We supply ready-to-fly racing craft to clubs and need a 2.5-inch FPV racing quadcopter, flown by radio through a camera and goggles.
Complete motors, control boards and propellers in this class go out of sale without notice, so ours must be reorderable to our own drawings for five years.

1. Volume: 300 a year, built in small batches.
2. Cost: materials and bought parts up to €130 a craft, without battery. Crashes break frames, so the material for a new main frame member may cost €5 at most.
3. Size: within a 170 mm square with the propellers turning, and 60 mm high without battery.
4. Mass: 110 g at most without battery.
5. Battery: our three-cell packs, 11.1 V, 450 mAh, 58 mm long, 17 mm wide, 42 g, with an XT30 plug (15 A continuous, 30 A in a burst). Pilots change them between heats without tools.
6. Performance: 1.8 N of thrust a rotor at full throttle; motors rated for 355 W peak in all; still accelerating at 80 km/h.
7. Pilots fit their own spares. Control boards mount by M2 screws on a 20 mm square, motors by four M2 screws on a 9 mm circle. Propellers are 63.5 mm across, with a 1.5 mm bore and two M2 screws 5 mm apart.
8. Camera: the common 19 mm wide type with an M2 thread in each side. Its view must adjust from 15 to 45 degrees upward and must not swing out of sight of the course.
9. Video: 5.8 GHz, up to 200 mW. The craft stands switched on in still air for five minutes before a start, at up to 40 °C.
10. Service: camera and video transmitter change without soldering, with one hex key.
11. Safety: the motors stop when the radio signal is lost.
12. Looks: our badge is a shark. The craft should read as one from the side.

**Design reasoning**

**1. What the rotors must lift, and what the pack gives**
- At the mass limit the craft flies at 110 + 42 = 152 g, or 1.5 N. Four rotors at 1.8 N give 7.2 N.
- 355 W at 11.1 V is 32 A, or 8 A a motor. The XT30 plug bears 30 A only in a burst, so the firmware must hold the pack to 25 A for 5 s and 14 A for good. All four motors therefore never get 8 A at the full 11.1 V together.

**2. Rotors as close as the cage allows**
- The rotors stand on an 86 mm square, so the propellers sweep 149.5 mm. The blade tips pass about 2.8 mm from the cage.
- At 80 mm spacing they would cut more than 1 mm into it.
- At 106 mm, the brief's limit, the arm's lever grows from 30 to 42 mm.
- The arms leave the body at 58° to the nose. A 45° arm would run 40 mm from the motor's axis to the body's edge; this one runs 34 mm.

**3. A cheap one-piece base**
- Base and arms are one 3 mm plate. Bolted arms would need a second clamping plate and more screws.
- The arm is 7.5 mm wide, a section modulus of 7.5 × 3² / 6 = 11.25 mm³. Full thrust bends it to 1.8 × 30 / 11.25 = 4.8 MPa.
- The €5 limit decides the material: phenolic laminate. Carbon laminate is much stiffer and stronger, but its sheet costs many times more.
- The price is crash strength. At about 100 MPa an arm breaks at 100 × 11.25 / 30 = 38 N.
- It is also soft. With 8 GPa and 10 g at its end, it resonates near 195 Hz, or 11,700 rpm, inside the throttle band.
- The outline suits carbon laminate unchanged if tests demand it. At about 60 GPa, though, it would resonate near 195 × √(60 / 8) = 534 Hz, or 32,000 rpm, still inside the band.

**4. Pack below, cage above**
- The pack lies under the base on a 2 mm rubber pad, held by a 12 mm strap through two slots. On top it would displace the antenna and fin and lie on a sloping roof. The cost is that the craft lands on its pack, and a lithium cell pierced or crushed there can catch fire. A 3 mm skid plate of PA12, as long and as wide as the pack, therefore rides on the strap and covers the pack's underside; fixed to the frame, it would break the 60 mm height limit. The strap passes through two slots in the plate, sunk 0.3 mm below its sole, so the plate stays on the craft when the pack is changed. It weighs 2.6 g. Before release it must be proven in drop tests.
- Two 2 mm side plates stand 20 mm apart: the 19 mm camera plus a 0.5 mm friction washer each side.
- The power board is 29.6 mm wide, so the plates arch over it. A cage wide enough to enclose it would stand more than 1 mm inside the propellers' sweep.
- Two square aluminium bars and a round standoff join the plates. The screws from below sit 2.5 mm off the centre line, away from the arm roots.

**5. A canopy that does four jobs**
- It is printed in PA12 with a 1.8 mm wall, and its pierced fin gives the shark outline. At 300 a year, a mould with slides for hooks, sleeves and antenna socket would not pay.
- It carries the transmitter under the roof, on vented hooks that let air from the lens window pass over the shield.
- It holds the antenna at the tail.
- It limits the camera: the lens meets the window's sill at 13°, and the case meets a lug at 50°.

**6. Motors: torque against propeller**
- For 1.8 N from a 63.5 mm disc, the ideal power is 1.8^1.5 / √(2 × 1.2 × 0.00317) = 28 W. At 60% efficiency that is 46 W.
- A winding of 6,000 rpm/V gives 1.59 mN m/A, so 8 A gives 12.7 mN m. At 35,000 rpm that is 47 W. The balance closes, without margin, and only before bearing and iron losses: at 8 A we expect 150 to 180 g of lift, or 1.47 to 1.77 N, short of the target. The pack limit leaves only 1 A for more power, so before release the propeller must be reshaped to give up to 1.8 / 1.47 = 1.22 times the thrust at the same power, still pull at 80 km/h, and be proven on a thrust stand. Whether blades alone can gain that much is open; if not, the motors need a larger stator, which wastes less of the pack's power.
- At 45,000 rpm the back EMF is 7.5 V, which leaves 3.6 V to drive current. A 4,500 rpm/V winding would leave 1.1 V.
- The stator is 11 mm across and 6 mm high, inside twelve magnets with a 0.2 mm air gap. At 45,000 rpm each 0.11 g magnet presses outward with 15 N, which the steel ring takes.
- Two 1.5 × 4 × 2 mm ball bearings sit 8.1 mm apart between centres. Thrust passes through an E-clip and washer to the lower one.
- Wound stators, magnets, shafts and bearings are bought. Motor base, cap and ring are turned to our drawings.

**7. Propellers**
- Three blades have 56 mm of pitch over the outer half. At 35,000 rpm the pitch speed is 0.056 × 583 = 33 m/s, against 22 m/s at 80 km/h.
- They are moulded in PA6, since blades with a 0.3 mm trailing edge must be smooth and alike. Each hand needs a mould; like hands stand on the diagonals.

**8. Two boards, so that the sensor rides softly**
- The power board is screwed down 4 mm above the base, and the strap passes beneath it. The flight controller stands above it on silicone grommets.
- One combined board would put the inertial sensor on the rigid, hot power planes.

**9. Leads out of the blades**
- Three leads a motor run along the arm, sleeved and then taped, to pads on the board's edge.
- The battery leads pass over a nylon guide on the rear bar and are tied there, clear of metal and below the rear propellers.
- The camera and transmitter leads loop in the right-hand window, with slack for tilt and unplugging.

**Making**
- Base and side plates: routed from laminate.
- Foot bars: sawn and milled; standoff: turned.
- Canopy, lead guide and skid plate: sintered in one build.
- Motor bases and caps: turned, then milled; rings: turned.
- Pad: cut from self-adhesive sheet.
- Boards: etched, placed and reflowed.

**Assembly**
1. Build the motors, balance the bells, and screw the motors to the base.
2. Add the pad, lay the skid plate beside the base and thread the strap through both, then add the rear bar in its guide.
3. Add the power board; solder, tie and tape the leads.
4. Add the flight controller and receiver.
5. Build the cage with its right side open, lower it and screw it down.
6. Push in both plugs and fit the right plate.
7. Test motor order and signal loss, then fit the propellers.

For service, four screws free the right plate, and both plugs pull out sideways. One more screw frees the camera. For the transmitter, three more free the cage, so that its antenna lead can be unplugged from below.

**Check against the brief**
1. 300 a year: not shown; only the propellers need moulds, but the bench hours for 1,200 motors must be worked out.
2. Cost: not costed; before release the parts list must be priced against €130 and the base's sheet against €5. Phenolic sheet, printing without tooling and common M2 screws serve it.
3. Size: met, 149.5 mm square over the propellers, about 153 mm long with the trailing battery plug, and at most 59 mm high. The strap must be closed; with no pack in it, the skid plate lies under the pad between two layers of strap, which makes 53.1 + 3 + 2 × 1.2 = 58.5 mm.
4. Mass: 87 g estimated, with the skid plate; to be weighed.
5. Battery: met; strap and plug need no tools.
6. Thrust: not met by our estimate, 1.47 to 1.77 N a rotor; to be tested. At 8 A and 35,000 rpm each motor takes 8 × (5.8 + 2.5) = 66 W, with 2.5 V lost in its 0.31 ohm loop, so four draw 24 A, just inside the pack limit. But the bridges reckon that 2.5 V for a full 12.6 V pack: at 11.1 V they leave 8.3 × 11.1 / 12.6 − 5.8 = 1.5 V, or 4.9 A, so they must be made to follow the pack's voltage. Motor rating: met, 4 × 11.1 × 8 = 355 W, though the pack limit allows only 278 W. Acceleration at 80 km/h: to be tested, once thrust and drag at 22 m/s are worked out.
7. Mounting patterns: met; boards have M2 on a 20 mm square, motors four M2 on a 9 mm circle, propellers a 1.5 mm bore and two M2 5 mm apart.
8. Camera: met, 13° to 50° between stops.
9. Video power: met by the bought 25 to 200 mW unit. Five minutes in still air at 40 °C: to be tested; the transmitter stays at 25 mW until arming, but its heat there must be worked out, and a heat sink added if its shield gets too hot.
10. Service: met; every screw takes a 1.3 mm key.
11. Signal loss: to be tested with the firmware.
12. Looks: met by the fin.

Reordering for five years: partly met. The boards, propellers and turned motor parts are to our own drawings, but the wound stators, magnets and shafts are bought and need a second source or a stock. This stays open until they too have drawings of ours.

Weak spots:
- The phenolic arms' strength and resonance. The craft is not released for racing before a throttle sweep and a crash test; carbon is the fallback, and would probably break the €5 limit, which still stands. An arm thickness that lifts the resonance out of the band must be worked out first.
- The power board bears full current only for seconds, in the propellers' wash.
- There is no main fuse; pulling the plug isolates the pack. A short in a crash can burn until then, so the buyer must be asked whether to add a fuse.
- Bearing shields are the motors' only seals.
- The craft lands on its pack, and the skid plate has yet to pass its drop tests.
- The model does not yet include the changes needed before release: it still has the propellers and stators that fall short of the thrust target, bridges that reckon for a full pack, and arms that resonate inside the throttle band.

design.py (build123d, millimetres) builds the pieces and their assembly, and ends with product, the parts list, where each made piece names the folder of its shop programs. Its other words: bodies: what moves as one, the first standing still; joins: how the copies of a body hold; joints: a tree, each at 0 in the pose drawn; holds_by: the pair that keeps a setting, or hand, or load; flexible: thin and springy; stops: copies that meet at the end of a range; cables: drawn only; order: each copy with the way it comes from, and how far; show: about six seconds of the product at work; in_place: wound, tied or threaded where it sits; yearly: how many are made in a year; spec: the ratings, loads, sizes and flows of such a product; drives: what moves each axis; tools: tool points with their payload; balances: it walks, flies, swims or balances. Part 1 of 2:

FILE: design.py
"""2.5-inch FPV racing quadcopter: routed base and cage, printed canopy with a shark fin, four 1106 outrunners."""
from functools import cache
from math import asin, atan2, cos, pi, radians, sin, tan

from build123d import *


# M2 fasteners
M2, M2_PITCH, M2_CLEAR = 2, 0.4, 2.2
BUTTON_D, BUTTON_H, BUTTON_KEY, BUTTON_DOME = 3.5, 1.3, 1.3, 0.9  # ISO 7380 form
FRAME_SCREW_L, FOOT_SCREW_L, MOTOR_SCREW_L, PROP_SCREW_L, CAMERA_SCREW_L, STACK_SCREW_L = 6, 7, 5, 7, 5, 20

# Base: x forward, y to the left; it lies on the battery pad
PAD_L, PAD_W, PAD_T, PAD_R, PAD_HOLE = 30, 28, 2, 3, 4.2
PACK_L, PACK_W = 58, 17  # 3S 450 mAh; the pad's tongues bear its whole length, and every screw head under it is sunk in the pad
BASE_T, BASE_HALF_L, BASE_HALF_W = 3, 30, 14.5
DECK = PAD_T + BASE_T
MOTOR_XY = 43
ARM_ANGLE, ARM_W, ARM_OFFSET = 58, 7.5, 3  # the arm's middle passes outboard of the motor
ARM_ROOT_R, ARM_FLARE_R, ARM_FLARE_AT, SHOULDER_R = 7, 10, 15, 8
LOBE_R, BUMPER_R, BUMPER_AT = 2.7, 2.8, 7
LOBE_GAP_R, LOBE_GAPS = 3, [(3.2, 8.4), (-8, 3.7)]  # hollows between the lobes, from the motor's axis
LEAD_ANGLE = 65  # the motor's leads point this way along the arm
MOTOR_PCD, CLIP_HOLE = 9, 4.2  # 11xx motor mount: 4 x M2 on 9
BASE_WINDOW, BASE_WINDOW_R = 7, 2.5
STRAP_SLOT_Y, STRAP_SLOT_L, STRAP_SLOT_W = 9, 14, 2  # for a 12 mm strap

# Cage: two side plates, which stand on the base and are screwed to two foot bars and a standoff; points are (x, z)
CAGE_W, SIDE_T = 20, 2
NOSE, NOSE_R = (20, 31.5), 12
WAIST, WAIST_R = (37.7, 13.5), 12
ROOF_ANGLE, ROOF_L, TAIL_R = 22.5, 39.5, 3.3
BACK_ROUNDS = [(-16, 14, 10), (-29.2, 12, -3)]
FOOT_X, FOOT_IN, FOOT_OUT = 22.5, 17.5, 28.8
FOOT_SCREW_Y = 2.5  # two screws a bar, near the centre line, so that no hole or slot weakens the arms' roots
ARCH_ROUNDS = [(-14.5, 14, -4.3), (-12.5, 20.5, -3), (9, 30.3, -3), (8.5, 15, -10)]
EYE_ROUNDS = [(26.2, 28.9, 2.2), (*NOSE, 8.8), (20, 38.3, 2.1)]
BAR, STANDOFF_D, END_THREAD, END_DRILL, EDGE_BREAK = 4, 4, 4.6, 5.3, 0.3
SLEEVE_WALL, SLEEVE_PLAY, SLEEVE_HOLE = 1, 0.4, 2.6  # each bar runs in a closed nylon sleeve, whose floor its screws clamp
BAR_Z = DECK + SLEEVE_WALL + BAR / 2
SLEEVE_W, SLEEVE_TOP = BAR + SLEEVE_PLAY + 2 * SLEEVE_WALL, BAR_Z + BAR / 2 + SLEEVE_PLAY + SLEEVE_WALL

# Lead guide: the rear bar's sleeve, with a saddle on which the battery leads are tied
SADDLE_AT, SADDLE_HEADING, SADDLE_SLOPE = (-29, -3, 10.2), 215, 15  # its top, under the tie
SADDLE_ROOT, SADDLE_TIP, SADDLE_W, SADDLE_T, SADDLE_R, TIE_GROOVE = 8, 2.4, 4.8, 4, 1.2, (2.2, 1)
TIE_W, TIE_T, TIE_HEAD = 1.8, 0.9, (3, 3, 2.5)

# Canopy
CANOPY_WALL, WINDOW_R = 1.8, 0.8
WINDOW_ANGLE, WINDOW_SIDE = 28, [(0, -8.2), (3.3, -6.3), (5.8, -2), (6.4, 2), (5.4, 5.6), (3, 7.4), (0, 7.8)]  # across and up
FIN_T, FIN_TIP_T, FIN_H, FIN_ROOT_R = 3, 1.8, 25, 3
FIN_BACK = [(19, 43.2), (14, 43.6), (9, 45.6), (3.5, 48.4), (-2, 50.8), (-9, 52.7), (-15, 53.1), (-21, 52.1), (-26.5, 50.3)]
FIN_TRAIL = [(-26.5, 49.8), (-22, 49.5), (-18, 48.1), (-15.3, 45.2), (-14.1, 41), (-14.2, 37), (-15.5, 33), (-19, 28)]
FIN_OPENINGS = [  # corner, middle of the arc, corner, ...
    [(-17.5, 50.3), (-15.7, 48.7), (-14.3, 46.8), (-6, 46), (2.2, 44.2), (0.3, 47), (-2.5, 48.9), (-10, 50.8)],
    [(-11, 43.9), (-9.3, 40), (-8.6, 35.3), (-5.5, 36.4), (-2.4, 37.8), (-6, 41.7)],
    [(-3, 43.2), (-1.2, 41.4), (0, 39.2), (2, 40), (4, 41), (0.6, 42.4)]]
ANTENNA_ANGLE, ANTENNA_SEAT, ANTENNA_DROP = 139, 4, 4  # seat and axis, from the standoff
ANTENNA_D, ANTENNA_H, ANTENNA_R, ANTENNA_FOOT_R, ANTENNA_SEAM, STEM_D, STEM_L = 16, 12, 0.6, 1.5, 3.5, 1.8, 7
SEAM = 0.2  # the groove where two shells meet
SOCKET_D, SOCKET_L, SOCKET_BORE, SOCKET_SLIT = 6.4, 6.5, 2.1, 1.4  # the coaxial lead enters by the slit, plug and all; the stem follows, in hot-melt glue
VTX_L, VTX_W, VTX_T, VTX_AT, VTX_DROP = 18, 19.6, 1, 24, 8  # board; its middle back from the nose, and its underside below the roof
VTX_CAN, VTX_LIP, HOOK_WALL, HOOK_PLAY = (13, 19, 2.6), 1, 1.3, 0.15  # the shield stands between the side plates
VENT_WIDTH, VENT_SILL = 14, 1  # both hooks are open above the board, so that air from the lens window sweeps the shield
VTX_PINS, VTX_MOUTH, COAX_SOCKET, COAX_SOCKET_AT = 4, (3.5, -8), (2, 2), (3, 5)  # underneath: JST SH, facing the right window, and a plugged U.FL
NUT_ROOM_D, NUT_ROOM_Z = 6.4, 22.6  # the rear hook clears the stack's nuts

# Camera: 19 mm micro format, x along its sight line from the pivot
PIVOT, TILT, TILT_RANGE = (18.5, 29.5), 35, (13, 50)  # the lens meets the window's sill, the case a stop in the canopy
STOP_W, STOP_H = 8, 2
CAMERA_W, CAMERA_BACK, CAMERA_TAPER, CAMERA_FRONT, CAMERA_FACE_H, CAMERA_R, CAMERA_SEAM = 19, -5.5, -0.5, 3.6, 13, 1.5, -3
CAMERA_THREAD, CAMERA_BOARD, CAMERA_SENSOR = 3.5, (17, 1), (1, 6, 4.5)
CAMERA_PINS, CAMERA_MOUTH = 3, -6.5  # JST SH on its back, facing the right window
LENS_D, LENS_FRONT, LENS_NECK_D, LENS_NECK_L, LENS_EDGE, GLASS_D, GLASS_H = 11, 10, 8, 1.4, 0.8, 7, 1
WASHER_D, WASHER_T = 5, (CAGE_W - CAMERA_W) / 2

# Motor 1106, 9 teeth and 12 poles; z from its foot
MOTOR_D, MOTOR_H = 14.2, 13.5
VOLTS, RPM_A_VOLT, RATED_AMPS, PEAK_AMPS, TOP_RPM = 11.1, 6000, 5, 8, 45000
TORQUE_AN_AMP = 30 / (pi * RPM_A_VOLT)  # N m
FLANGE_H, FLANGE_D, FLANGE_FOOT_D, FLANGE_LAND = 3, 14, 13, 1
TUBE_D, TUBE_SEAT_D, TUBE_STEP_D, LEAD_SLOT_W, LEAD_SLOT_FROM, LEAD_SLOT_R = 5, 5.8, 3.5, 3.4, 3.4, 1.1
STATOR_D, STATOR_Z, STATOR_H, TEETH, YOKE_D, TOOTH_W, SHOE_T, SHOE_GAP, BOND = 11, 4.1, 6, 9, 6.2, 1, 0.45, 0.9, 0.02
COIL_OVER, COIL_IN, COIL_OUT, COIL_W = 0.8, 3.15, 4.85, (2, 3)
TUBE_TOP = STATOR_Z + STATOR_H
BEARING_D, BEARING_W = 4, 2  # 681X ZZ, set in retaining compound
RACE_IN_D, RACE_OUT_D, SHIELD_T, BALLS, BALL_D, BALL_PCD = 2.3, 3.2, 0.2, 7, 0.7, 2.8
RING_Z, RING_H, RING_BORE = 3.4, 8.2, 13
POLES, MAGNET_T, MAGNET_H, MAGNET_ARC = 12, 0.8, 6.5, 24
CAP_Z, CAP_R, CAP_SPIGOT, CAP_ROOM_D, CAP_WEB, CAP_HUB_D = RING_Z + RING_H, 1, 1, 11.4, 2, 2.8
COMB_H, COMB_PLAY = 0.6, 0.5  # twelve teeth on the cap's spigot space the magnets; their play in degrees
CAP_SEAT = CAP_Z - CAP_SPIGOT  # where the magnets and the shaft's collar stop
VENTS, VENT_AT, VENT_W, VENT_ARC = 4, 4.8, 1.7, 44
SHAFT_D, SHAFT_FOOT, SHAFT_TOP, KNURL_D, COLLAR_D = 1.5, -1.3, 17.2, 1.58, 2.2  # the collar stands on the upper bearing, and stops the cap
SHIM_D, SHIM_BORE, SHIM_T, CLIP_GROOVE, CLIP_D, CLIP_T, CLIP_PLAY = 2.3, 1.55, 0.2, 1.2, 3.2, 0.3, 0.05  # DIN 6799 1.2
END_FLOAT = 0.1  # above the shim, which is picked from 0.1, 0.2 and 0.3 to take up the scatter of seats and bearings
CLIP_Z = -END_FLOAT - SHIM_T - CLIP_T

# Propeller: 2.5 inches across, 2.2 of pitch, three blades; T-mount: 1.5 bore and two M2 screws 5 apart
PROP_D, HUB_D, HUB_H, HUB_R, PIN_DRAFT, PROP_HOLE, PROP_SCREWS, BLADES = 63.5, 9.5, 5, 0.3, 0.6, 2.2, 5, 3
GATE_AT, GATE_ROOM_D = 2.6, 2  # the gate's stub under the hub sinks into one of two holes in the bell cap, either way round
PROP_PITCH, ROOT_ANGLE = 56, 30  # a true helix over the outer half; further in, the blade keeps the angle that the hub's height allows
BLADE_CAMBER, TRAILING_EDGE = 0.05, 0.3
AEROFOIL = [(0.02, 0.4), (0.1, 0.78), (0.3, 1), (0.55, 0.88), (0.8, 0.6)]  # share of the chord from the nose, share of the thickness
BLADE = [  # radius, y of the trailing and of the leading edge, z of the trailing edge, thickness; the tip is thick enough to fill
    (2.5, -2.7, 2.5, 0.6, 1.5), (5, -3.1, 4.3, 0.5, 1.5), (8, -3.1, 5.5, 0.5, 1.4), (12, -3, 5.9, 0.6, 1.3), (16, -2.7, 5.9, 1, 1.2), (20, -2.3, 5.9, 1.6, 1.1),
    (24, -1.6, 5.9, 1.9, 1), (27, -1, 5.7, 1.8, 0.9), (29, -0.6, 5, 1.6, 0.8), (30.6, -0.3, 3.4, 1.3, 0.8), (PROP_D / 2, -0.1, 1.5, 1, 0.7)]
# Front right, rear right, rear left, front left: side, turn seen from above, and where a blade points.
# Like hands stand on the diagonals, as flight needs; the rear right one is therefore the mirror image of the front right
ROTORS = [("front right", 1, -1, 1, 75), ("rear right", -1, -1, -1, 95), ("rear left", -1, 1, 1, 219), ("front left", 1, 1, -1, 348)]

# Stack: 20 x 20 mounting pattern
STACK, SPACER_D, LOW_SPACER, HIGH_SPACER = 20, 4, 4, 5.5  # the high spacer is threaded, and clamps the speed controller
ESC_L, ESC_W, ESC_T, BOARD_R = 27, 29.6, 1.6, 1.5
ESC_TAIL, ESC_TAIL_W = 5, 18  # between the side plates; it carries the capacitor
FC_L, FC_T, FC_HOLE, GROMMET_D, GROMMET_LIP = 27, 1, 3, 4.4, 1  # the lips as the nuts squeeze them, from 1.2
NUT_AF, NUT_H, NUT_HEX_H, NUT_COLLAR_D = 4, 2.2, 1.6, 3.8  # ISO 10511
ESC_Z = DECK + LOW_SPACER
FC_Z = ESC_Z + ESC_T + HIGH_SPACER + GROMMET_LIP
PHASE_X, PHASE_Y = (10.6, 7.3, 4), 13.6  # motor pads along both sides
BATTERY_X, BATTERY_Y, BATTERY_HOLE = -11, (5.6, 0.4), 2  # plus, minus
CAN_D, CAN_L, CAN_X, CAN_Y = 6.3, 7, -16, -2  # 220 uF, lying across the tail on a bed of silicone
CAN_LEG, CAN_PITCH, CAN_REACH, CAN_HOLE = 0.5, 2.5, 1.1, 0.8  # its legs bend down through the board
SH_PITCH, SH_SOCKET, SH_PLUG, SH_PROUD, SH_GRIP = 1, (4.2, 2, 2.9), (4.6, 0.8, 2), 1.4, 0.06  # JST SH: depth, width beyond the pins, height
LINK_PINS, LINK_X, FC_PAD_EDGE = 7, 12.9, 12.3
RX_PADS, CAMERA_PADS, VTX_PADS = (-5.6, -3.6, -1.6), (1.6, 3.6, 5.6), (-5.6, -3.6, -1.6, 0.4)  # along the right and the rear edge
RX_AT, RX_BOARD, RX_CHIP, FOAM = (0, -0.5), (10, 15, 1), (6, 9, 1.2), (6, 6, 2)

# Leads, sleeves and strap
PHASE_D, BATTERY_D, SIGNAL_D, LINK_D, AERIAL_D, COAX_D = 1.1, 2.3, 0.8, 0.6, 0.9, 1.1
SLEEVE_FROM, SLEEVE_L, SLEEVE_T = 7.5, 9, 0.3
TAPE_FROM, TAPE_L, TAPE_T, TAPE_RIDGE = 22, 8, 0.2, (4.8, 1.4)
STRAP_W, STRAP_T, STRAP_TAIL, STRAP_LIFT, BUCKLE_WIRE, BUCKLE_H = 12, 1.2, 87, 4.5, 1, 5.5
SKID_T, SKID_BAR_T, SKID_SLOT_Y, SKID_AT = 3, 1.5, 4, 62  # the skid plate rides on the strap, which crosses its bar in a recess
PLUG_AT, PLUG_ANGLE, PLUG, PLUG_PINS = (-66, -17.5), 230, (13.5, 10.2, 5.2), 5  # XT30

UP = (Align.CENTER, Align.CENTER, Align.MIN)
DOWN = (Align.CENTER, Align.CENTER, Align.MAX)
CORNERS = [(sx, sy) for _, sx, sy, _, _ in ROTORS]
STACK_HOLES = [(sx * STACK / 2, sy * STACK / 2) for sx, sy in CORNERS]


def polar(centre, length, angle):
    return centre[0] + length * cos(radians(angle)), centre[1] + length * sin(radians(angle))


def arm(along, out=0):
    """A point of the front left arm: along it from the motor toward the body, and forward of its middle."""
    return polar(polar((MOTOR_XY, MOTOR_XY), -along, ARM_ANGLE), ARM_OFFSET + out, ARM_ANGLE - 90)


def roof(back, down):
    """A point of the cage: back along the roof from the nose, and down from it."""
    return polar(polar(NOSE, NOSE_R - down, ROOF_ANGLE + 90), -back, ROOF_ANGLE)


TAIL = roof(ROOF_L, TAIL_R)
ANTENNA_FOOT = polar(polar(TAIL, ANTENNA_SEAT, ANTENNA_ANGLE), ANTENNA_DROP, ANTENNA_ANGLE + 90)
MOTOR_SCREWS = [polar((MOTOR_XY, MOTOR_XY), MOTOR_PCD / 2, LEAD_ANGLE - 45 + 90 * k) for k in range(4)]
SIDE_HOLES = [(FOOT_X, BAR_Z), TAIL, (-FOOT_X, BAR_Z), PIVOT]
FOOT_HOLES = [(sx * FOOT_X, sy * FOOT_SCREW_Y) for sx in (1, -1) for sy in (1, -1)]
CAN_HOLES = [(CAN_X + s * CAN_PITCH / 2, CAN_Y + CAN_REACH) for s in (-1, 1)]  # plus, minus
SADDLE = Location(SADDLE_AT, SADDLE_HEADING) * Rot(0, SADDLE_SLOPE, 0)


def outline(*rounds):
    """The face inside a line drawn anticlockwise round circles (x, y, r): r < 0 is a hollow, r = 0 a corner."""
    runs = []
    for (*a, ra), (*b, rb) in zip(rounds, rounds[1:] + rounds[:1]):
        a, b = Vector(a), Vector(b)
        heading = atan2((b - a).Y, (b - a).X) + asin((ra - rb) / (b - a).length)
        out = Vector(sin(heading), -cos(heading))
        runs.append((a + out * ra, b + out * rb))
    with BuildSketch() as face:
        with BuildLine():
            for (start, end), (following, _) in zip(runs, runs[1:] + runs[:1]):
                Line(start, end)
                if (following - end).length > 1e-6:
                    TangentArc(end, following, tangent=end - start)
        make_face()
    return face.sketch


def turned(*points):
    """The half section (radius, z) of a turned piece."""
    with BuildSketch(Plane.XZ) as section:
        Polygon(*points, align=None)
    return section.sketch


# ---------------------------------------------------------------- frame

def base_outline():
    sine, cosine = sin(radians(ARM_ANGLE)), cos(radians(ARM_ANGLE))
    root_at = (arm(0, -ARM_W / 2 - ARM_ROOT_R)[1] - BASE_HALF_W - ARM_ROOT_R) / sine
    shoulder_at = (arm(0, ARM_W / 2 + SHOULDER_R)[0] - BASE_HALF_L - SHOULDER_R) / cosine
    gaps = [(MOTOR_XY + x, MOTOR_XY + y, -LOBE_GAP_R) for x, y in LOBE_GAPS]
    quarter = [(*arm(shoulder_at, ARM_W / 2 + SHOULDER_R), -SHOULDER_R), (*arm(-BUMPER_AT, ARM_W / 2 - BUMPER_R), BUMPER_R),
               gaps[0], (*MOTOR_SCREWS[1], LOBE_R), gaps[1], (*MOTOR_SCREWS[2], LOBE_R),
               (*arm(ARM_FLARE_AT, -ARM_W / 2 - ARM_FLARE_R), -ARM_FLARE_R), (*arm(root_at, -ARM_W / 2 - ARM_ROOT_R), -ARM_ROOT_R)]
    half = quarter + [(-x, y, r) for x, y, r in reversed(quarter)]
    return outline(*half, *[(-x, -y, r) for x, y, r in half])


@cache
def make_base():
    with BuildPart() as base:
        with BuildSketch():
            add(base_outline())
            RectangleRounded(BASE_WINDOW, BASE_WINDOW, BASE_WINDOW_R, mode=Mode.SUBTRACT)
            with Locations((0, STRAP_SLOT_Y), (0, -STRAP_SLOT_Y)):
                SlotOverall(STRAP_SLOT_L, STRAP_SLOT_W, mode=Mode.SUBTRACT)
        extrude(amount=BASE_T)
        with Locations(*STACK_HOLES, *FOOT_HOLES, *[(sx * x, sy * y) for x, y in MOTOR_SCREWS for sx, sy in CORNERS]):
            Hole(M2_CLEAR / 2)
        with GridLocations(2 * MOTOR_XY, 2 * MOTOR_XY, 2, 2):
            Hole(CLIP_HOLE / 2)
    return base.part


def side_outline():
    return outline((FOOT_IN, DECK, 0), (FOOT_OUT, DECK, 0), (*WAIST, -WAIST_R), (*NOSE, NOSE_R), (*TAIL, TAIL_R), *BACK_ROUNDS,
                   (-FOOT_OUT, DECK, 0), (-FOOT_IN, DECK, 0), *ARCH_ROUNDS)


@cache
def make_side_plate():
    """Drawn lying flat: its y is the craft's z."""
    with BuildPart() as plate:
        extrude(side_outline(), amount=SIDE_T)
        extrude(outline(*EYE_ROUNDS), amount=SIDE_T, mode=Mode.SUBTRACT)
        with Locations(*SIDE_HOLES):
            Hole(M2_CLEAR / 2)
    return plate.part


@cache
def make_foot_bar():
    """Lies along z between the side plates; the cross threads take the screws that hold the cage down."""
    with BuildPart() as bar:
        Box(BAR, BAR, CAGE_W)
        chamfer(bar.edges().filter_by(Plane.XY), EDGE_BREAK)
        with Locations(Plane.XY.offset(CAGE_W / 2), Plane.YX.offset(CAGE_W / 2)):
            Hole(M2 / 2, END_THREAD)
            Hole((M2 - M2_PITCH) / 2, END_DRILL)
        with Locations(Plane.XZ), Locations((0, FOOT_SCREW_Y), (0, -FOOT_SCREW_Y)):
            Hole(M2 / 2)
    return bar.part


@cache
def make_standoff():
    with BuildPart() as standoff:
        Cylinder(STANDOFF_D / 2, CAGE_W)
        chamfer(standoff.edges().filter_by(GeomType.CIRCLE), EDGE_BREAK)
        with Locations(Plane.XY.offset(CAGE_W / 2), Plane.YX.offset(CAGE_W / 2)):
            Hole(M2 / 2, END_THREAD)
            Hole((M2 - M2_PITCH) / 2, END_DRILL)
    return standoff.part


def side_plane(point, angle):
    """A plane through a point (x, z) of the craft's middle, facing that angle above the nose; its x is the craft's y."""
    return Plane((point[0], 0, point[1]), x_dir=(0, 1, 0), z_dir=(cos(radians(angle)), 0, sin(radians(angle))))


@cache
def make_fin():
    with BuildPart() as fin:
        with BuildSketch(Plane.XZ):
            with BuildLine():
                Spline(*FIN_BACK)
                Line(FIN_BACK[-1], FIN_TRAIL[0])
                Spline(*FIN_TRAIL)
                Polyline(FIN_TRAIL[-1], roof(ROOF_L - 2, CANOPY_WALL / 2), roof(0, CANOPY_WALL / 2), FIN_BACK[0])
            make_face()
            for opening in FIN_OPENINGS:
                with BuildLine():
                    for k in range(0, len(opening), 2):
                        ThreePointArc(opening[k], opening[k + 1], opening[(k + 2) % len(opening)])
                make_face(mode=Mode.SUBTRACT)
        extrude(amount=CAGE_W / 2, both=True)
        flank = [(FIN_T / 2 + FIN_ROOT_R, -CANOPY_WALL, 0), (FIN_T / 2 + FIN_ROOT_R, -0.2, 0), (FIN_T / 2 + FIN_ROOT_R + 0.4, FIN_ROOT_R + 0.3, -FIN_ROOT_R - 0.4), (FIN_TIP_T / 2, FIN_H, 0)]
        with BuildSketch(side_plane(roof(0, 0), ROOF_ANGLE)):
            add(outline(*flank, *[(-x, y, r) for x, y, r in reversed(flank)]))
        extrude(amount=ROOF_L + FIN_H, both=True, mode=Mode.INTERSECT)
    return fin.part


def sleeve_outline(x):
    """The closed sleeve of the foot bar at x, as (x, z)."""
    half = SLEEVE_W / 2
    return outline((x - half, DECK, 0), (x + half, DECK, 0), (x + half - SLEEVE_WALL, SLEEVE_TOP - SLEEVE_WALL, SLEEVE_WALL),
                   (x - half + SLEEVE_WALL, SLEEVE_TOP - SLEEVE_WALL, SLEEVE_WALL))


def bar_room(x):
    """The way of a foot bar through its sleeve, and of its screws through the floor."""
    with BuildPart() as room:
        with Locations((x, 0, DECK + SLEEVE_WALL)):
            Box(BAR + SLEEVE_PLAY, 2 * CAGE_W, BAR + SLEEVE_PLAY, align=UP)
            with Locations((0, FOOT_SCREW_Y), (0, -FOOT_SCREW_Y)):
                Cylinder(SLEEVE_HOLE / 2, DECK, align=DOWN)
    return room.part


def tilt_stop():
    """The lug behind the nose that the sloping underside of the camera meets at full tilt, as (x, z)."""
    place = Location(PIVOT, TILT_RANGE[1])
    heel, toe = [(place * Pos(x, -height / 2)).position for x, height in ((CAMERA_TAPER, CAMERA_W), (CAMERA_FRONT, CAMERA_FACE_H))]
    top, wall = heel + (toe - heel).normalized() * STOP_H, FOOT_OUT - CANOPY_WALL / 2
    return outline((heel.X, heel.Y, 0), (wall - CANOPY_WALL, heel.Y - STOP_H, 0), (wall + CANOPY_WALL / 2, top.Y, 0), (top.X, top.Y, 0))


@cache
def make_canopy():
    with BuildPart() as canopy:
        with BuildSketch(Plane.XZ):
            add(outline((FOOT_OUT, DECK, 0), (*WAIST, -WAIST_R), (*NOSE, NOSE_R), (*roof(ROOF_L, 0), 0), (*roof(ROOF_L, CANOPY_WALL), 0),
                        (*NOSE, CANOPY_WALL - NOSE_R), (*WAIST, WAIST_R + CANOPY_WALL), (FOOT_X + BAR / 2, DECK, 0)))
            with Locations(TAIL):  # sleeve on the standoff
                Circle(TAIL_R)
            add(sleeve_outline(FOOT_X))
            with Locations(Location(roof(VTX_AT, VTX_DROP), ROOF_ANGLE)):  # hooks for the video transmitter
                with Locations(*[(s * (VTX_L + HOOK_WALL - VTX_LIP) / 2, -HOOK_WALL) for s in (1, -1)]):
                    Rectangle(HOOK_WALL + VTX_LIP + 2 * HOOK_PLAY, VTX_DROP + HOOK_WALL - CANOPY_WALL / 2, align=(Align.CENTER, Align.MIN))
                with Locations((0, VTX_T / 2)):
                    Rectangle(VTX_L + 2 * HOOK_PLAY, VTX_T + 2 * HOOK_PLAY, mode=Mode.SUBTRACT)
        extrude(amount=CAGE_W / 2, both=True)
        with BuildSketch(side_plane(NOSE, WINDOW_ANGLE)):
            with BuildLine():
                Spline(*WINDOW_SIDE, *[(-y, z) for y, z in reversed(WINDOW_SIDE[1:-1])], periodic=True)
            make_face()
        extrude(amount=NOSE_R + 1, mode=Mode.SUBTRACT)
        fillet([rim for rim in canopy.edges(Select.LAST) if abs((Vector((rim @ 0.5).X, (rim @ 0.5).Z) - NOSE).length - NOSE_R) < 0.1], WINDOW_R)
        with BuildSketch(side_plane(roof(VTX_AT, CANOPY_WALL), ROOF_ANGLE)):  # vents through both hooks
            Rectangle(VENT_WIDTH, VTX_DROP - CANOPY_WALL - VTX_T - HOOK_PLAY - VENT_SILL, align=(Align.CENTER, Align.MAX))
        extrude(amount=VTX_L / 2 + HOOK_WALL + 2 * HOOK_PLAY, both=True, mode=Mode.SUBTRACT)
        with BuildSketch(Plane.XZ):
            add(tilt_stop())
        extrude(amount=STOP_W / 2, both=True)
        with Locations(*STACK_HOLES):
            Cylinder(NUT_ROOM_D / 2, NUT_ROOM_Z, align=UP, mode=Mode.SUBTRACT)
        add(make_fin())
        with Locations(side_plane(ANTENNA_FOOT, ANTENNA_ANGLE)):
            Cylinder(SOCKET_D / 2, SOCKET_L, align=DOWN)
            Hole(SOCKET_BORE / 2, SOCKET_L + 1)
            Box(SOCKET_SLIT, SOCKET_D, SOCKET_L, align=(Align.CENTER, Align.MIN, Align.MAX), mode=Mode.SUBTRACT)
        with Locations(Plane.XZ * Location(TAIL)):
            Hole((STANDOFF_D + SLEEVE_PLAY) / 2)
        add(bar_room(FOOT_X), mode=Mode.SUBTRACT)
    return canopy.part


@cache
def make_lead_guide():
    with BuildPart() as guide:
        with BuildSketch(Plane(SADDLE * Rot(90, 0, 0))):
            add(outline((-SADDLE_ROOT, -SADDLE_T, 0), (SADDLE_TIP, -SADDLE_T, 0), (SADDLE_TIP - SADDLE_R, -SADDLE_R, SADDLE_R), (-SADDLE_ROOT, 0, 0)))
            with Locations((0, -SADDLE_T)):
                Rectangle(*TIE_GROOVE, align=(Align.CENTER, Align.MIN), mode=Mode.SUBTRACT)
        extrude(amount=SADDLE_W / 2, both=True)
        split(bisect_by=Plane.XY.offset(SLEEVE_TOP), keep=Keep.BOTTOM)
        split(bisect_by=Plane.YZ.offset(-FOOT_X), keep=Keep.BOTTOM)
        with BuildSketch(Plane.XZ):
            add(sleeve_outline(-FOOT_X))
        extrude(amount=(CAGE_W - SLEEVE_PLAY) / 2, both=True)
        add(bar_room(-FOOT_X), mode=Mode.SUBTRACT)
    return guide.part


@cache
def make_battery_pad():
    with BuildPart() as pad:
        with BuildSketch():
            RectangleRounded(PAD_L, PAD_W, PAD_R)
            RectangleRounded(PACK_L, PACK_W, PAD_R)
            with Locations((0, PAD_W / 2), (0, -PAD_W / 2)):  # notches for the strap
                RectangleRounded(STRAP_W + 0.5, PAD_W - 2 * STRAP_SLOT_Y + STRAP_SLOT_W, 0.5, mode=Mode.SUBTRACT)
            with Locations((FOOT_X, 0), (-FOOT_X, 0)):
                SlotCenterToCenter(2 * FOOT_SCREW_Y, PAD_HOLE, rotation=90, mode=Mode.SUBTRACT)
        extrude(amount=PAD_T)
        with Locations(*STACK_HOLES):
            Hole(PAD_HOLE / 2)
    return pad.part


@cache
def make_skid_plate():
    """Lies on the open strap with its sole up; under the pack the sole faces the ground."""
    with BuildPart() as plate:
        with BuildSketch():
            RectangleRounded(PACK_L, PACK_W, PAD_R)
            with Locations((0, SKID_SLOT_Y), (0, -SKID_SLOT_Y)):
                SlotOverall(STRAP_SLOT_L, STRAP_SLOT_W, mode=Mode.SUBTRACT)
        extrude(amount=SKID_T)
        with Locations((0, 0, SKID_BAR_T)):  # recess for the strap
            Box(STRAP_SLOT_L + 1, 2 * SKID_SLOT_Y + STRAP_SLOT_W + 1, SKID_T, align=UP, mode=Mode.SUBTRACT)
    return plate.part


# ---------------------------------------------------------------- motor and propeller

@cache
def make_motor_base():
    """The leads leave along +x."""
    seat = (BEARING_D + BOND) / 2
    lead_in = EDGE_BREAK / 2
    with BuildPart() as base:
        revolve(turned((seat + lead_in, 0), (FLANGE_FOOT_D / 2, 0), (FLANGE_D / 2, FLANGE_H - FLANGE_LAND), (FLANGE_D / 2, FLANGE_H), (TUBE_SEAT_D / 2, FLANGE_H),
                       (TUBE_SEAT_D / 2, STATOR_Z), (TUBE_D / 2, STATOR_Z), (TUBE_D / 2, TUBE_TOP - lead_in), (TUBE_D / 2 - lead_in, TUBE_TOP),
                       (seat + lead_in, TUBE_TOP), (seat, TUBE_TOP - lead_in), (seat, TUBE_TOP - BEARING_W), (TUBE_STEP_D / 2, TUBE_TOP - BEARING_W),
                       (TUBE_STEP_D / 2, BEARING_W), (seat, BEARING_W), (seat, lead_in)))
        with PolarLocations(MOTOR_PCD / 2, 4, 45):
            Hole(M2 / 2)
        with BuildSketch():
            with Locations((LEAD_SLOT_FROM, 0)):
                RectangleRounded(MOTOR_D / 2, LEAD_SLOT_W, LEAD_SLOT_R, align=(Align.MIN, Align.CENTER))
        extrude(amount=FLANGE_H, mode=Mode.SUBTRACT)
    return base.part


@cache
def make_bell_cap():
    spigot, web, comb = RING_BORE / 2 - BOND, MOTOR_H - CAP_WEB, CAP_SEAT - COMB_H
    with BuildPart() as cap:
        revolve(turned((SHAFT_D / 2, CAP_SEAT), (CAP_HUB_D / 2, CAP_SEAT), (CAP_HUB_D / 2, web), (CAP_ROOM_D / 2, web), (CAP_ROOM_D / 2, comb),
                       (spigot - EDGE_BREAK, comb), (spigot, comb + EDGE_BREAK), (spigot, CAP_Z), (MOTOR_D / 2 - SEAM, CAP_Z), (MOTOR_D / 2, CAP_Z + SEAM),
                       (MOTOR_D / 2, MOTOR_H), (SHAFT_D / 2, MOTOR_H)))
        fillet(cap.edges().group_by(Axis.Z)[-1].sort_by(SortBy.LENGTH)[-1], CAP_R)
        with BuildSketch(Plane.XY.offset(CAP_SEAT)):  # a notch for each magnet
            with PolarLocations(0, POLES):
                half = (MAGNET_ARC + COMB_PLAY) / 2
                Polygon(*[polar((0, 0), r, s * half) for r, s in ((CAP_HUB_D, -1), (MOTOR_D, -1), (MOTOR_D, 1), (CAP_HUB_D, 1))], align=None)
        extrude(amount=-COMB_H, mode=Mode.SUBTRACT)
        with PolarLocations(PROP_SCREWS / 2, 2):
            Hole(M2 / 2)
        with PolarLocations(GATE_AT, 2, 90):
            Hole(GATE_ROOM_D / 2)
        with BuildSketch():
            with PolarLocations(0, VENTS, 45):
                SlotArc(Edge.make_circle(VENT_AT, start_angle=-VENT_ARC / 2, end_angle=VENT_ARC / 2), VENT_W)
        extrude(amount=MOTOR_H, mode=Mode.SUBTRACT)
    return cap.part


@cache
def make_tube(outside, bore, length):
    with BuildPart() as tube:
        Cylinder(outside / 2, length, align=UP)
        Hole(bore / 2)
    return tube.part


def make_flux_ring():
    return make_tube(MOTOR_D, RING_BORE, RING_H)


@cache
def make_bearing_outer_ring():
    """With its race and both shields."""
    with BuildPart() as ring:
        add(make_tube(BEARING_D, RACE_IN_D + SHIELD_T / 2, BEARING_W))
        with Locations((0, 0, BEARING_W / 2)):
            Cylinder(RACE_OUT_D / 2, BEARING_W - 2 * SHIELD_T, mode=Mode.SUBTRACT)
            Torus(BALL_PCD / 2, BALL_D / 2 + 0.01, mode=Mode.SUBTRACT)
    return ring.part


@cache
def make_bearing_inner_ring():
    """With its balls."""
    with BuildPart() as ring:
        add(make_tube(RACE_IN_D, SHAFT_D, BEARING_W))
        with Locations((0, 0, BEARING_W / 2)):
            with PolarLocations(BALL_PCD / 2, BALLS, 10):
                Sphere(BALL_D / 2)
    return ring.part


@cache
def make_magnet():
    with BuildPart() as magnet:
        revolve(turned((RING_BORE / 2 - MAGNET_T, 0), (RING_BORE / 2, 0), (RING_BORE / 2, MAGNET_H), (RING_BORE / 2 - MAGNET_T, MAGNET_H)), revolution_arc=MAGNET_ARC)
    return magnet.part


@cache
def make_stator_core():
    with BuildPart() as core:
        with BuildSketch():
            Circle(STATOR_D / 2)
            Circle(STATOR_D / 2 - SHOE_T, mode=Mode.SUBTRACT)
            with PolarLocations(STATOR_D / 2, TEETH, 180 / TEETH):
                Rectangle(STATOR_D / 2, SHOE_GAP, mode=Mode.SUBTRACT)
            with PolarLocations(0, TEETH):
                Rectangle(STATOR_D / 2 - SHOE_T / 2, TOOTH_W, align=(Align.MIN, Align.CENTER))
            Circle(YOKE_D / 2)
            Circle(TUBE_D / 2 + BOND, mode=Mode.SUBTRACT)
        extrude(amount=STATOR_H)
    return core.part


@cache
def make_winding():
    """Nine coils, and the ring of crossovers under them."""
    with BuildPart() as coil:
        for radius, width in zip((COIL_IN, COIL_OUT), COIL_W):
            with BuildSketch(Plane.YZ.offset(radius)):
                with Locations((0, STATOR_H / 2)):
                    RectangleRounded(width, STATOR_H + 2 * COIL_OVER, COIL_OVER)
        loft()
        Box(STATOR_D, TOOTH_W, STATOR_H, align=UP, mode=Mode.SUBTRACT)
    with BuildPart() as winding:
        with PolarLocations(0, TEETH):
            add(coil.part)
        with Locations((0, 0, -COIL_OVER - EDGE_BREAK / 2)):
            add(make_tube(2 * COIL_OUT - 1, 2 * COIL_IN + 1, COIL_OVER / 2))
    return winding.part


@cache
def make_shaft():
    r, groove, knurl = SHAFT_D / 2, (CLIP_Z - CLIP_PLAY, CLIP_Z + CLIP_T), (CAP_SEAT + EDGE_BREAK, MOTOR_H - EDGE_BREAK)
    with BuildPart() as shaft:
        revolve(turned((0, SHAFT_FOOT), (r, SHAFT_FOOT), (r, groove[0]), (CLIP_GROOVE / 2, groove[0]), (CLIP_GROOVE / 2, groove[1]), (r, groove[1]),
                       (r, TUBE_TOP), (COLLAR_D / 2, TUBE_TOP), (COLLAR_D / 2, CAP_SEAT), (r, CAP_SEAT),
                       (r, knurl[0]), (KNURL_D / 2, knurl[0]), (KNURL_D / 2, knurl[1]), (r, knurl[1]), (r, SHAFT_TOP), (0, SHAFT_TOP)))
        ends = shaft.edges().filter_by(GeomType.CIRCLE).sort_by(Axis.Z)
        chamfer([ends[0], ends[-1]], EDGE_BREAK / 2)
    return shaft.part


@cache
def make_e_clip():
    with BuildPart() as clip:
        with BuildSketch():
            Circle(CLIP_D / 2)
            Circle(CLIP_GROOVE / 2, mode=Mode.SUBTRACT)
            Rectangle(CLIP_D, 0.85 * CLIP_GROOVE, align=(Align.MIN, Align.CENTER), mode=Mode.SUBTRACT)
            with PolarLocations(CLIP_GROOVE / 2, 2, 125, 220):
                Circle(CLIP_GROOVE / 3, mode=Mode.SUBTRACT)
        extrude(amount=CLIP_T)
    return clip.part


def camber_line(row, share):
    """The point (y, z) of a blade's mean line that lies that share of the chord behind the nose."""
    radius, trail, lead, z, _ = row
    slope = min(PROP_PITCH / (2 * pi * radius), tan(radians(ROOT_ANGLE)))
    return Vector(lead - share * (lead - trail), z + (lead - trail) * (1 - share) * (slope + 4 * BLADE_CAMBER * share))


def blade_section(row):
    """A cambered aerofoil with a round nose and a thin trailing edge."""
    radius, *_, thickness = row
    halves = [(share, (full * thickness + max(share - 0.3, 0) * (1 - full) * TRAILING_EDGE) / 2) for share, full in AEROFOIL] + [(1, TRAILING_EDGE / 2)]
    back, face = [[camber_line(row, share) + (0, side * half) for share, half in halves] for side in (1, -1)]
    with BuildSketch(Plane.YZ.offset(radius)) as section:
        with BuildLine():
            Spline(*reversed(face), camber_line(row, 0), *back)
            Line(back[-1], face[-1])
        make_face()
    return section.sketch


@cache
def make_propeller_ccw():
    with BuildPart() as blade:
        loft([blade_section(row) for row in BLADE])
    with BuildPart() as propeller:
        Cylinder(HUB_D / 2, HUB_H, align=UP)  # straight and polished: both halves of the mould form its wall, and it shrinks away from them
        fillet(propeller.edges().sort_by(Axis.Z)[-1], HUB_R)
        with PolarLocations(0, BLADES):
            add(blade.part)
        with BuildSketch():
            Circle(SHAFT_D / 2)
            with PolarLocations(PROP_SCREWS / 2, 2):
                Circle(PROP_HOLE / 2)
        extrude(amount=HUB_H, taper=-PIN_DRAFT, mode=Mode.SUBTRACT)
    return propeller.part


@cache
def make_propeller_cw():
    with BuildPart() as propeller:
        add(make_propeller_ccw())
        mirror(about=Plane.XZ, mode=Mode.REPLACE)
    return propeller.part


# ---------------------------------------------------------------- boards and bought units

def speed_controller_outline():
    x, y, tail_x, tail_y = ESC_L / 2, ESC_W / 2, ESC_L / 2 + ESC_TAIL, ESC_TAIL_W / 2
    with BuildSketch() as face:
        left = [(x, y), (-x, y), (-x, tail_y), (-tail_x, tail_y)]
        Polygon(*left, *[(a, -b) for a, b in reversed(left)], align=None)
        fillet(face.vertices(), BOARD_R)
    return face.sketch


@cache
def make_speed_controller():
    with BuildPart() as board:
        extrude(speed_controller_outline(), amount=ESC_T)
        with Locations(*STACK_HOLES):
            Hole(M2_CLEAR / 2)
        with Locations(*[(BATTERY_X, y) for y in BATTERY_Y]):
            Hole(BATTERY_HOLE / 2)
        with Locations(*CAN_HOLES):
            Hole(CAN_HOLE / 2)
    return board.part


def flight_controller_outline():
    with BuildSketch() as face:
        RectangleRounded(FC_L, FC_L, BOARD_R)
    return face.sketch


@cache
def make_flight_controller():
    with BuildPart() as board:
        extrude(flight_controller_outline(), amount=FC_T)
        with Locations(*STACK_HOLES):
            Hole(FC_HOLE / 2)
    return board.part


@cache
def make_grommet():
    with BuildPart() as grommet:
        revolve(turned((M2 / 2, -GROMMET_LIP), (GROMMET_D / 2, -GROMMET_LIP), (GROMMET_D / 2, 0), (FC_HOLE / 2, 0), (FC_HOLE / 2, FC_T), (GROMMET_D / 2, FC_T),
                       (GROMMET_D / 2, FC_T + GROMMET_LIP), (M2 / 2, FC_T + GROMMET_LIP)))
    return grommet.part


@cache
def make_screw(length):
    with BuildPart() as screw:
        Cylinder(BUTTON_D / 2, BUTTON_H, align=UP)
        fillet(screw.edges().sort_by(Axis.Z)[-1], BUTTON_DOME)
        Cylinder(M2 / 2, length, align=DOWN)
        chamfer(screw.edges().sort_by(Axis.Z)[0], M2_PITCH / 2)
        with BuildSketch(Plane.XY.offset(BUTTON_H)):
            RegularPolygon(BUTTON_KEY / 2, 6, major_radius=False)
        extrude(amount=-0.6 * BUTTON_H, mode=Mode.SUBTRACT)
    return screw.part


@cache
def make_nut():
    with BuildPart() as nut:
        with BuildSketch():
            RegularPolygon(NUT_AF / 2, 6, major_radius=False)
        extrude(amount=NUT_HEX_H)
        Cylinder(NUT_COLLAR_D / 2, NUT_H, align=UP)
        fillet(nut.edges().sort_by(Axis.Z)[-1], EDGE_BREAK)
        Hole(M2 / 2)
    return nut.part


@cache
def make_capacitor():
    """It lies along y on z = 0, the top of the speed controller."""
    with BuildPart() as capacitor:
        with Locations(Plane.XZ * Pos(CAN_X, CAN_D / 2, -CAN_Y)):
            Cylinder(CAN_D / 2, CAN_L, align=UP)
        fillet(capacitor.edges().filter_by(GeomType.CIRCLE), CAN_LEG)
        for x, y in CAN_HOLES:
            with BuildLine():
                leg = FilletPolyline((x, CAN_Y - 1, CAN_D / 2), (x, y, CAN_D / 2), (x, y, -ESC_T - CAN_LEG), radius=1.5 * CAN_LEG)
            with BuildSketch(Plane(leg @ 0, z_dir=leg % 0)):
                Circle(CAN_LEG / 2)
            sweep()
    return capacitor.part


def wider(size, pins):
    return size[0], size[1] + pins * SH_PITCH, size[2]


@cache
def make_socket(pins):
    """JST SH, side entry; its mouth is at x = 0 and faces +x."""
    depth, width, height = wider(SH_PLUG, pins)
    with BuildPart() as socket:
        Box(*wider(SH_SOCKET, pins), align=(Align.MAX, Align.CENTER, Align.MIN))
        with Locations((SH_PROUD, 0, SH_SOCKET[2] / 2)):
            Box(depth, width - SH_GRIP, height, align=(Align.MAX, Align.CENTER, Align.CENTER), mode=Mode.SUBTRACT)
    return socket.part


@cache
def make_plug(pins):
    with BuildPart() as plug:
        with Locations((SH_PROUD, 0, SH_SOCKET[2] / 2)):
            Box(*wider(SH_PLUG, pins), align=(Align.MAX, Align.CENTER, Align.CENTER))
            Box(SH_PROUD / 2, wider(SH_SOCKET, pins)[1], SH_PLUG[2], align=(Align.MAX, Align.CENTER, Align.CENTER))  # finger grips
    return plug.part


VTX_SOCKET = Location(Plane(VTX_MOUTH, x_dir=(0, -1, 0), z_dir=(0, 0, -1)))
CAMERA_SOCKET = Location(Plane((CAMERA_BACK - CAMERA_BOARD[1], CAMERA_MOUTH, 0), x_dir=(0, -1, 0), z_dir=(-1, 0, 0)))


@cache
def make_module(board, part):
    """A small bought board with its shield can or chips on top."""
    with BuildPart() as module:
        Box(*board, align=UP)
        with Locations((0, 0, board[2])):
            Box(*part, align=UP)
        chamfer(module.edges().group_by(Axis.Z)[-1], EDGE_BREAK)
    return module.part


@cache
def make_transmitter():
    with BuildPart() as transmitter:
        add(make_module((VTX_L, VTX_W, VTX_T), VTX_CAN))
        with Locations(VTX_SOCKET):
            add(make_socket(VTX_PINS))
        with Locations(COAX_SOCKET_AT):
            Cylinder(COAX_SOCKET[0] / 2, COAX_SOCKET[1], align=DOWN)
    return transmitter.part


@cache
def make_foam_tape():
    with BuildPart() as foam:
        Box(*FOAM, align=UP)
    return foam.part


@cache
def make_antenna():
    with BuildPart() as antenna:
        Cylinder(ANTENNA_D / 2, ANTENNA_H, align=UP)
        fillet(antenna.edges().sort_by(Axis.Z)[-1], ANTENNA_R)
        fillet(antenna.edges().sort_by(Axis.Z)[0], ANTENNA_FOOT_R)
        with Locations((0, 0, ANTENNA_SEAM)):
            Torus(ANTENNA_D / 2, SEAM, mode=Mode.SUBTRACT)
        Cylinder(STEM_D / 2, STEM_L, align=DOWN)
    return antenna.part


@cache
def make_camera_case():
    with BuildPart() as case:
        for x, height in ((CAMERA_BACK, CAMERA_W), (CAMERA_TAPER, CAMERA_W), (CAMERA_FRONT, CAMERA_FACE_H)):
            with BuildSketch(Plane.YZ.offset(x)):
                RectangleRounded(CAMERA_W, height, CAMERA_R)
        loft(ruled=True)
        with BuildSketch(Plane.YZ.offset(CAMERA_SEAM)):
            Rectangle(2 * CAMERA_W, 2 * CAMERA_W)
            RectangleRounded(CAMERA_W - 2 * SEAM, CAMERA_W - 2 * SEAM, CAMERA_R - SEAM, mode=Mode.SUBTRACT)
        extrude(amount=SEAM, mode=Mode.SUBTRACT)
        with Locations(Plane.XZ.offset(CAMERA_W / 2), Plane.ZX.offset(CAMERA_W / 2)):
            Hole(M2 / 2, CAMERA_THREAD)
        with Locations(Plane.YZ.offset(CAMERA_FRONT)):
            Hole(LENS_NECK_D / 2, CAMERA_FRONT - CAMERA_BACK)
    return case.part


@cache
def make_camera_board():
    side, thickness = CAMERA_BOARD
    with BuildPart() as board:
        with BuildSketch(Plane.YZ.offset(CAMERA_BACK)):
            RectangleRounded(side, side, CAMERA_R)
        extrude(amount=-thickness)
        with Locations(CAMERA_SOCKET):
            add(make_socket(CAMERA_PINS))
        with Locations((CAMERA_BACK, 0, 0)):
            Box(*CAMERA_SENSOR, align=(Align.MIN, Align.CENTER, Align.CENTER))
    return board.part


@cache
def make_lens_barrel():
    with BuildPart() as barrel:
        with BuildSketch(Plane.YZ.offset(LENS_FRONT)):
            Circle(LENS_D / 2)
        extrude(amount=CAMERA_FRONT + LENS_NECK_L - LENS_FRONT)
        chamfer(barrel.edges().filter_by(GeomType.CIRCLE), LENS_EDGE)
        with BuildSketch(Plane.YZ):
            Circle(LENS_NECK_D / 2)  # M8 lens thread
        extrude(amount=LENS_FRONT)
        with Locations(Plane.YZ.offset(LENS_FRONT)):
            Hole(GLASS_D / 2, GLASS_H)
    return barrel.part


@cache
def make_lens_glass():
    with BuildPart() as glass:
        with BuildSketch(Plane.YZ.offset(LENS_FRONT - GLASS_H)):
            Circle(GLASS_D / 2)
        extrude(amount=GLASS_H)
        fillet(glass.edges().sort_by(Axis.X)[-1], 0.7 * GLASS_H)
    return glass.part


@cache
def make_battery_plug():
    """XT30, male; its leads enter at x = 0."""
    length, width, height = PLUG
    with BuildPart() as plug:
        with BuildSketch(Plane.YZ) as shell:
            Rectangle(width, height, align=(Align.CENTER, Align.MIN))
            fillet(shell.vertices().group_by(Axis.X)[0], 0.4 * height)  # the round side keys it
        extrude(amount=length)
        with BuildSketch(Plane.YZ.offset(length)):
            add(shell.sketch_local)
            offset(amount=-0.6)
            with Locations((PLUG_PINS / 2, height / 2), (-PLUG_PINS / 2, height / 2)):
                Circle(1, mode=Mode.SUBTRACT)
        extrude(amount=-length / 2, mode=Mode.SUBTRACT)
    return plug.part


@cache
def make_lead_sleeve():
    with BuildPart() as sleeve:
        with BuildSketch(Plane.YZ.offset(SLEEVE_FROM)):
            with Locations((0, PHASE_D / 2 + SLEEVE_T + 0.05)):
                SlotOverall(3 * PHASE_D + 2 * SLEEVE_T + 0.2, PHASE_D + 2 * SLEEVE_T + 0.1)
                SlotOverall(3 * PHASE_D + 0.2, PHASE_D + 0.1, mode=Mode.SUBTRACT)
        extrude(amount=SLEEVE_L)
    return sleeve.part


@cache
def make_arm_tape():
    ridge_w, ridge_h = TAPE_RIDGE
    with BuildPart() as tape:
        with BuildSketch(Plane.YZ):
            side = [(ARM_W / 2, -BASE_T), (ARM_W / 2, 0), (ridge_w / 2, ridge_h)]
            section = side + [(-y, z) for y, z in reversed(side)]
            add(outline(*[(y, z, TAPE_T) for y, z in section]))
            Polygon(*section, align=None, mode=Mode.SUBTRACT)
        extrude(amount=TAPE_L)
    return tape.part


STRAP_EYE = (-BASE_HALF_W - STRAP_T - BUCKLE_WIRE / 2, STRAP_T + BUCKLE_WIRE / 2)


@cache
def make_strap():
    slot, half = STRAP_SLOT_Y, STRAP_T / 2
    with BuildPart() as strap:
        with BuildSketch(Plane.YZ):
            with BuildLine():
                FilletPolyline((STRAP_EYE[0], PAD_T - half), (-slot, PAD_T - half), (-slot, DECK + half), (slot, DECK + half), (slot, PAD_T - half),
                               (SKID_AT + PACK_W / 2 + STRAP_T, PAD_T - half), (STRAP_TAIL, STRAP_LIFT), radius=0.8)
                offset(amount=half, side=Side.BOTH)
            make_face()
            with Locations((SKID_AT, PAD_T - STRAP_T)):  # up through the skid plate, over its bar and down
                Rectangle(2 * SKID_SLOT_Y + STRAP_T, SKID_BAR_T + 2 * STRAP_T, align=(Align.CENTER, Align.MIN))
                Rectangle(2 * SKID_SLOT_Y - STRAP_T, 2 * (SKID_BAR_T + STRAP_T), mode=Mode.SUBTRACT)
            with Locations(STRAP_EYE):
                Circle(STRAP_T + BUCKLE_WIRE / 2 - 0.1)
                Circle(BUCKLE_WIRE / 2, mode=Mode.SUBTRACT)
        extrude(amount=STRAP_W / 2, both=True)
        with BuildSketch():
            SlotCenterPoint((0, 0), (0, STRAP_TAIL - STRAP_W / 2 - 0.5), STRAP_W + 0.2)
        extrude(amount=ESC_Z, mode=Mode.INTERSECT)
    return strap.part

@cache
def make_buckle():
    with BuildPart() as buckle:
        with BuildLine(Plane.XZ):
            half = STRAP_W / 2 + BUCKLE_WIRE
            ring = FilletPolyline((-half, 0), (half, 0), (half, BUCKLE_H), (-half, BUCKLE_H), radius=0.8 * BUCKLE_WIRE, close=True)
        with BuildSketch(Plane.YZ):
            Circle(BUCKLE_WIRE / 2)
        sweep()
    return buckle.part


@cache
def make_cable_tie():
    """Round the saddle, whose top is z = 0, and both battery leads."""
    depth = SADDLE_T - TIE_GROOVE[1]
    with BuildPart() as tie:
        with BuildSketch(Plane.YZ):
            with Locations((0, (BATTERY_D - depth) / 2)):
                RectangleRounded(SADDLE_W + 2 * TIE_T, depth + BATTERY_D + 2 * TIE_T, TIE_T)
                Rectangle(SADDLE_W, depth + BATTERY_D, mode=Mode.SUBTRACT)
        extrude(amount=TIE_W / 2, both=True)
        with Locations((0, 0, BATTERY_D)):
            Box(*TIE_HEAD, align=UP)
    return tie.part


# ---------------------------------------------------------------- places

def toward_body(sx, sy, angle):
    """The heading, from a corner's motor, of what is that angle off the tail on the front left arm."""
    way = polar((0, 0), -1, angle)
    return Vector(1, 0).get_signed_angle(Vector(sx * way[0], sy * way[1]), Vector(0, 0, 1))


def facing(point, y, side):
    """A place on the cage's flank whose z points out to that side."""
    return Location((point[0], side * y, point[1]), (-side * 90, 0, 0))


FROM_BELOW = Rot(180, 0, 0)
MOTORS = [Location((sx * MOTOR_XY, sy * MOTOR_XY, DECK), toward_body(sx, sy, LEAD_ANGLE)) for sx, sy in CORNERS]
BELLS = [Location((sx * MOTOR_XY, sy * MOTOR_XY, DECK), angle) for _, sx, sy, _, angle in ROTORS]
CAMERA = Location((PIVOT[0], 0, PIVOT[1]), (0, -TILT, 0))
ANTENNA = Location(side_plane(ANTENNA_FOOT, ANTENNA_ANGLE))
VTX = Location((roof(VTX_AT, VTX_DROP)[0], 0, roof(VTX_AT, VTX_DROP)[1]), (0, -ROOF_ANGLE, 0))
RECEIVER = Pos(*RX_AT, FC_Z + FC_T + FOAM[2])
LINKS = [Pos(LINK_X, 0, ESC_Z + ESC_T), Pos(LINK_X, 0, FC_Z) * FROM_BELOW]
BATTERY_PLUG = Location(PLUG_AT, PLUG_ANGLE)

if __name__ == "__main__":
    screw = make_screw(FRAME_SCREW_L)
    assembly = Compound(children=[
        Pos(0, 0, PAD_T) * make_base(),  # Base-1
        Pos(0, 0, 0) * make_battery_pad(),  # Battery pad-1
        Pos(0, SKID_AT, PAD_T) * make_skid_plate(),  # Skid plate-1
        *[Location((0, y, 0), (90, 0, 0)) * make_side_plate() for y in (-CAGE_W / 2, CAGE_W / 2 + SIDE_T)],  # Side plate
        *[Location((x, 0, BAR_Z), (90, 0, 0)) * make_foot_bar() for x in (FOOT_X, -FOOT_X)],  # Foot bar
        facing(TAIL, 0, 1) * make_standoff(),  # Standoff-1
        Pos(0, 0, 0) * make_canopy(),  # Canopy-1
        Pos(0, 0, 0) * make_lead_guide(),  # Lead guide-1
        *[facing(hole, CAGE_W / 2 + SIDE_T, side) * screw for side in (-1, 1) for hole in SIDE_HOLES[:3]],  # Cage screw
        *[Pos(*hole, PAD_T) * FROM_BELOW * make_screw(FOOT_SCREW_L) for hole in FOOT_HOLES],  # Foot screw
        *[place * make_motor_base() for place in MOTORS],  # Motor base
        *[place * Pos(0, 0, STATOR_Z) * make_stator_core() for place in MOTORS],  # Stator core
        *[place * Pos(0, 0, STATOR_Z) * make_winding() for place in MOTORS],  # Winding
        *[place * Pos(0, 0, z) * make_bearing_outer_ring() for place in MOTORS for z in (0, TUBE_TOP - BEARING_W)],  # Bearing outer ring
        *[place * Pos(0, 0, z) * make_bearing_inner_ring() for place in MOTORS for z in (0, TUBE_TOP - BEARING_W)],  # Bearing inner ring
        *[Pos(sx * x, sy * y, PAD_T) * FROM_BELOW * make_screw(MOTOR_SCREW_L) for sx, sy in CORNERS for x, y in MOTOR_SCREWS],  # Motor screw
        *[place * make_bell_cap() for place in BELLS],  # Bell cap
        *[place * Pos(0, 0, RING_Z) * make_flux_ring() for place in BELLS],  # Flux ring
        *[place * Location((0, 0, CAP_SEAT - MAGNET_H), k * 360 / POLES - MAGNET_ARC / 2) * make_magnet() for place in BELLS for k in range(POLES)],  # Magnet
        *[place * make_shaft() for place in BELLS],  # Shaft
        *[place * Pos(0, 0, CLIP_Z + CLIP_T) * make_tube(SHIM_D, SHIM_BORE, SHIM_T) for place in BELLS],  # Thrust washer
        *[place * Pos(0, 0, CLIP_Z) * make_e_clip() for place in BELLS],  # E-clip
        *[place * Pos(0, 0, MOTOR_H) * make_propeller_ccw() for place in BELLS[0::2]],  # Propeller CCW
        *[place * Pos(0, 0, MOTOR_H) * make_propeller_cw() for place in BELLS[1::2]],  # Propeller CW
        *[place * Pos(s * PROP_SCREWS / 2, 0, MOTOR_H + HUB_H) * make_screw(PROP_SCREW_L) for place in BELLS for s in (1, -1)],  # Propeller screw
        *[place * make_lead_sleeve() for place in MOTORS],  # Lead sleeve
        *[Location((sx * arm(TAPE_FROM)[0], sy * arm(TAPE_FROM)[1], DECK), toward_body(sx, sy, ARM_ANGLE)) * make_arm_tape() for sx, sy in CORNERS],  # Arm tape
        *[Pos(*hole, PAD_T) * FROM_BELOW * make_screw(STACK_SCREW_L) for hole in STACK_HOLES],  # Stack screw
        *[Pos(*hole, DECK) * make_tube(SPACER_D, M2_CLEAR, LOW_SPACER) for hole in STACK_HOLES],  # Low spacer
        Pos(0, 0, ESC_Z) * make_speed_controller(),  # Speed controller-1
        Pos(0, 0, ESC_Z + ESC_T) * make_capacitor(),  # Capacitor-1
        *[Pos(*hole, ESC_Z + ESC_T) * make_tube(SPACER_D, M2, HIGH_SPACER) for hole in STACK_HOLES],  # High spacer
        Pos(0, 0, FC_Z) * make_flight_controller(),  # Flight controller-1
        *[Pos(*hole, FC_Z) * make_grommet() for hole in STACK_HOLES],  # Grommet
        *[Pos(*hole, FC_Z + FC_T + GROMMET_LIP) * make_nut() for hole in STACK_HOLES],  # Stack nut
        *[place * make_socket(LINK_PINS) for place in LINKS],  # Link socket
        *[place * make_plug(LINK_PINS) for place in LINKS],  # Link plug
        Pos(*RX_AT, FC_Z + FC_T) * make_foam_tape(),  # Foam tape-1
        RECEIVER * make_module(RX_BOARD, RX_CHIP),  # Receiver-1
        VTX * make_transmitter(),  # Video transmitter-1
        VTX * VTX_SOCKET * make_plug(VTX_PINS),  # Transmitter plug-1
        ANTENNA * make_antenna(),  # Antenna-1
        CAMERA * make_camera_case(),  # Camera case-1
        CAMERA * make_camera_board(),  # Camera board-1
        CAMERA * CAMERA_SOCKET * make_plug(CAMERA_PINS),  # Camera plug-1
        CAMERA * make_lens_barrel(),  # Lens barrel-1
        CAMERA * make_lens_glass(),  # Lens glass-1
        *[facing(PIVOT, CAMERA_W / 2, side) * make_tube(WASHER_D, M2_CLEAR, WASHER_T) for side in (-1, 1)],  # Friction washer
        *[facing(PIVOT, CAGE_W / 2 + SIDE_T, side) * make_screw(CAMERA_SCREW_L) for side in (-1, 1)],  # Camera screw
        Pos(0, 0, 0) * make_strap(),  # Battery strap-1
        Pos(0, *STRAP_EYE) * make_buckle(),  # Strap buckle-1
        SADDLE * make_cable_tie(),  # Cable tie-1
        BATTERY_PLUG * make_battery_plug(),  # Battery plug-1
    ])


# ---------------------------------------------------------------- wiring

INSULATION = {"red": "#b81420", "black": "#16161a", "white": "#f0ece2", "yellow": "#e0c030", "orange": "#d8661c"}
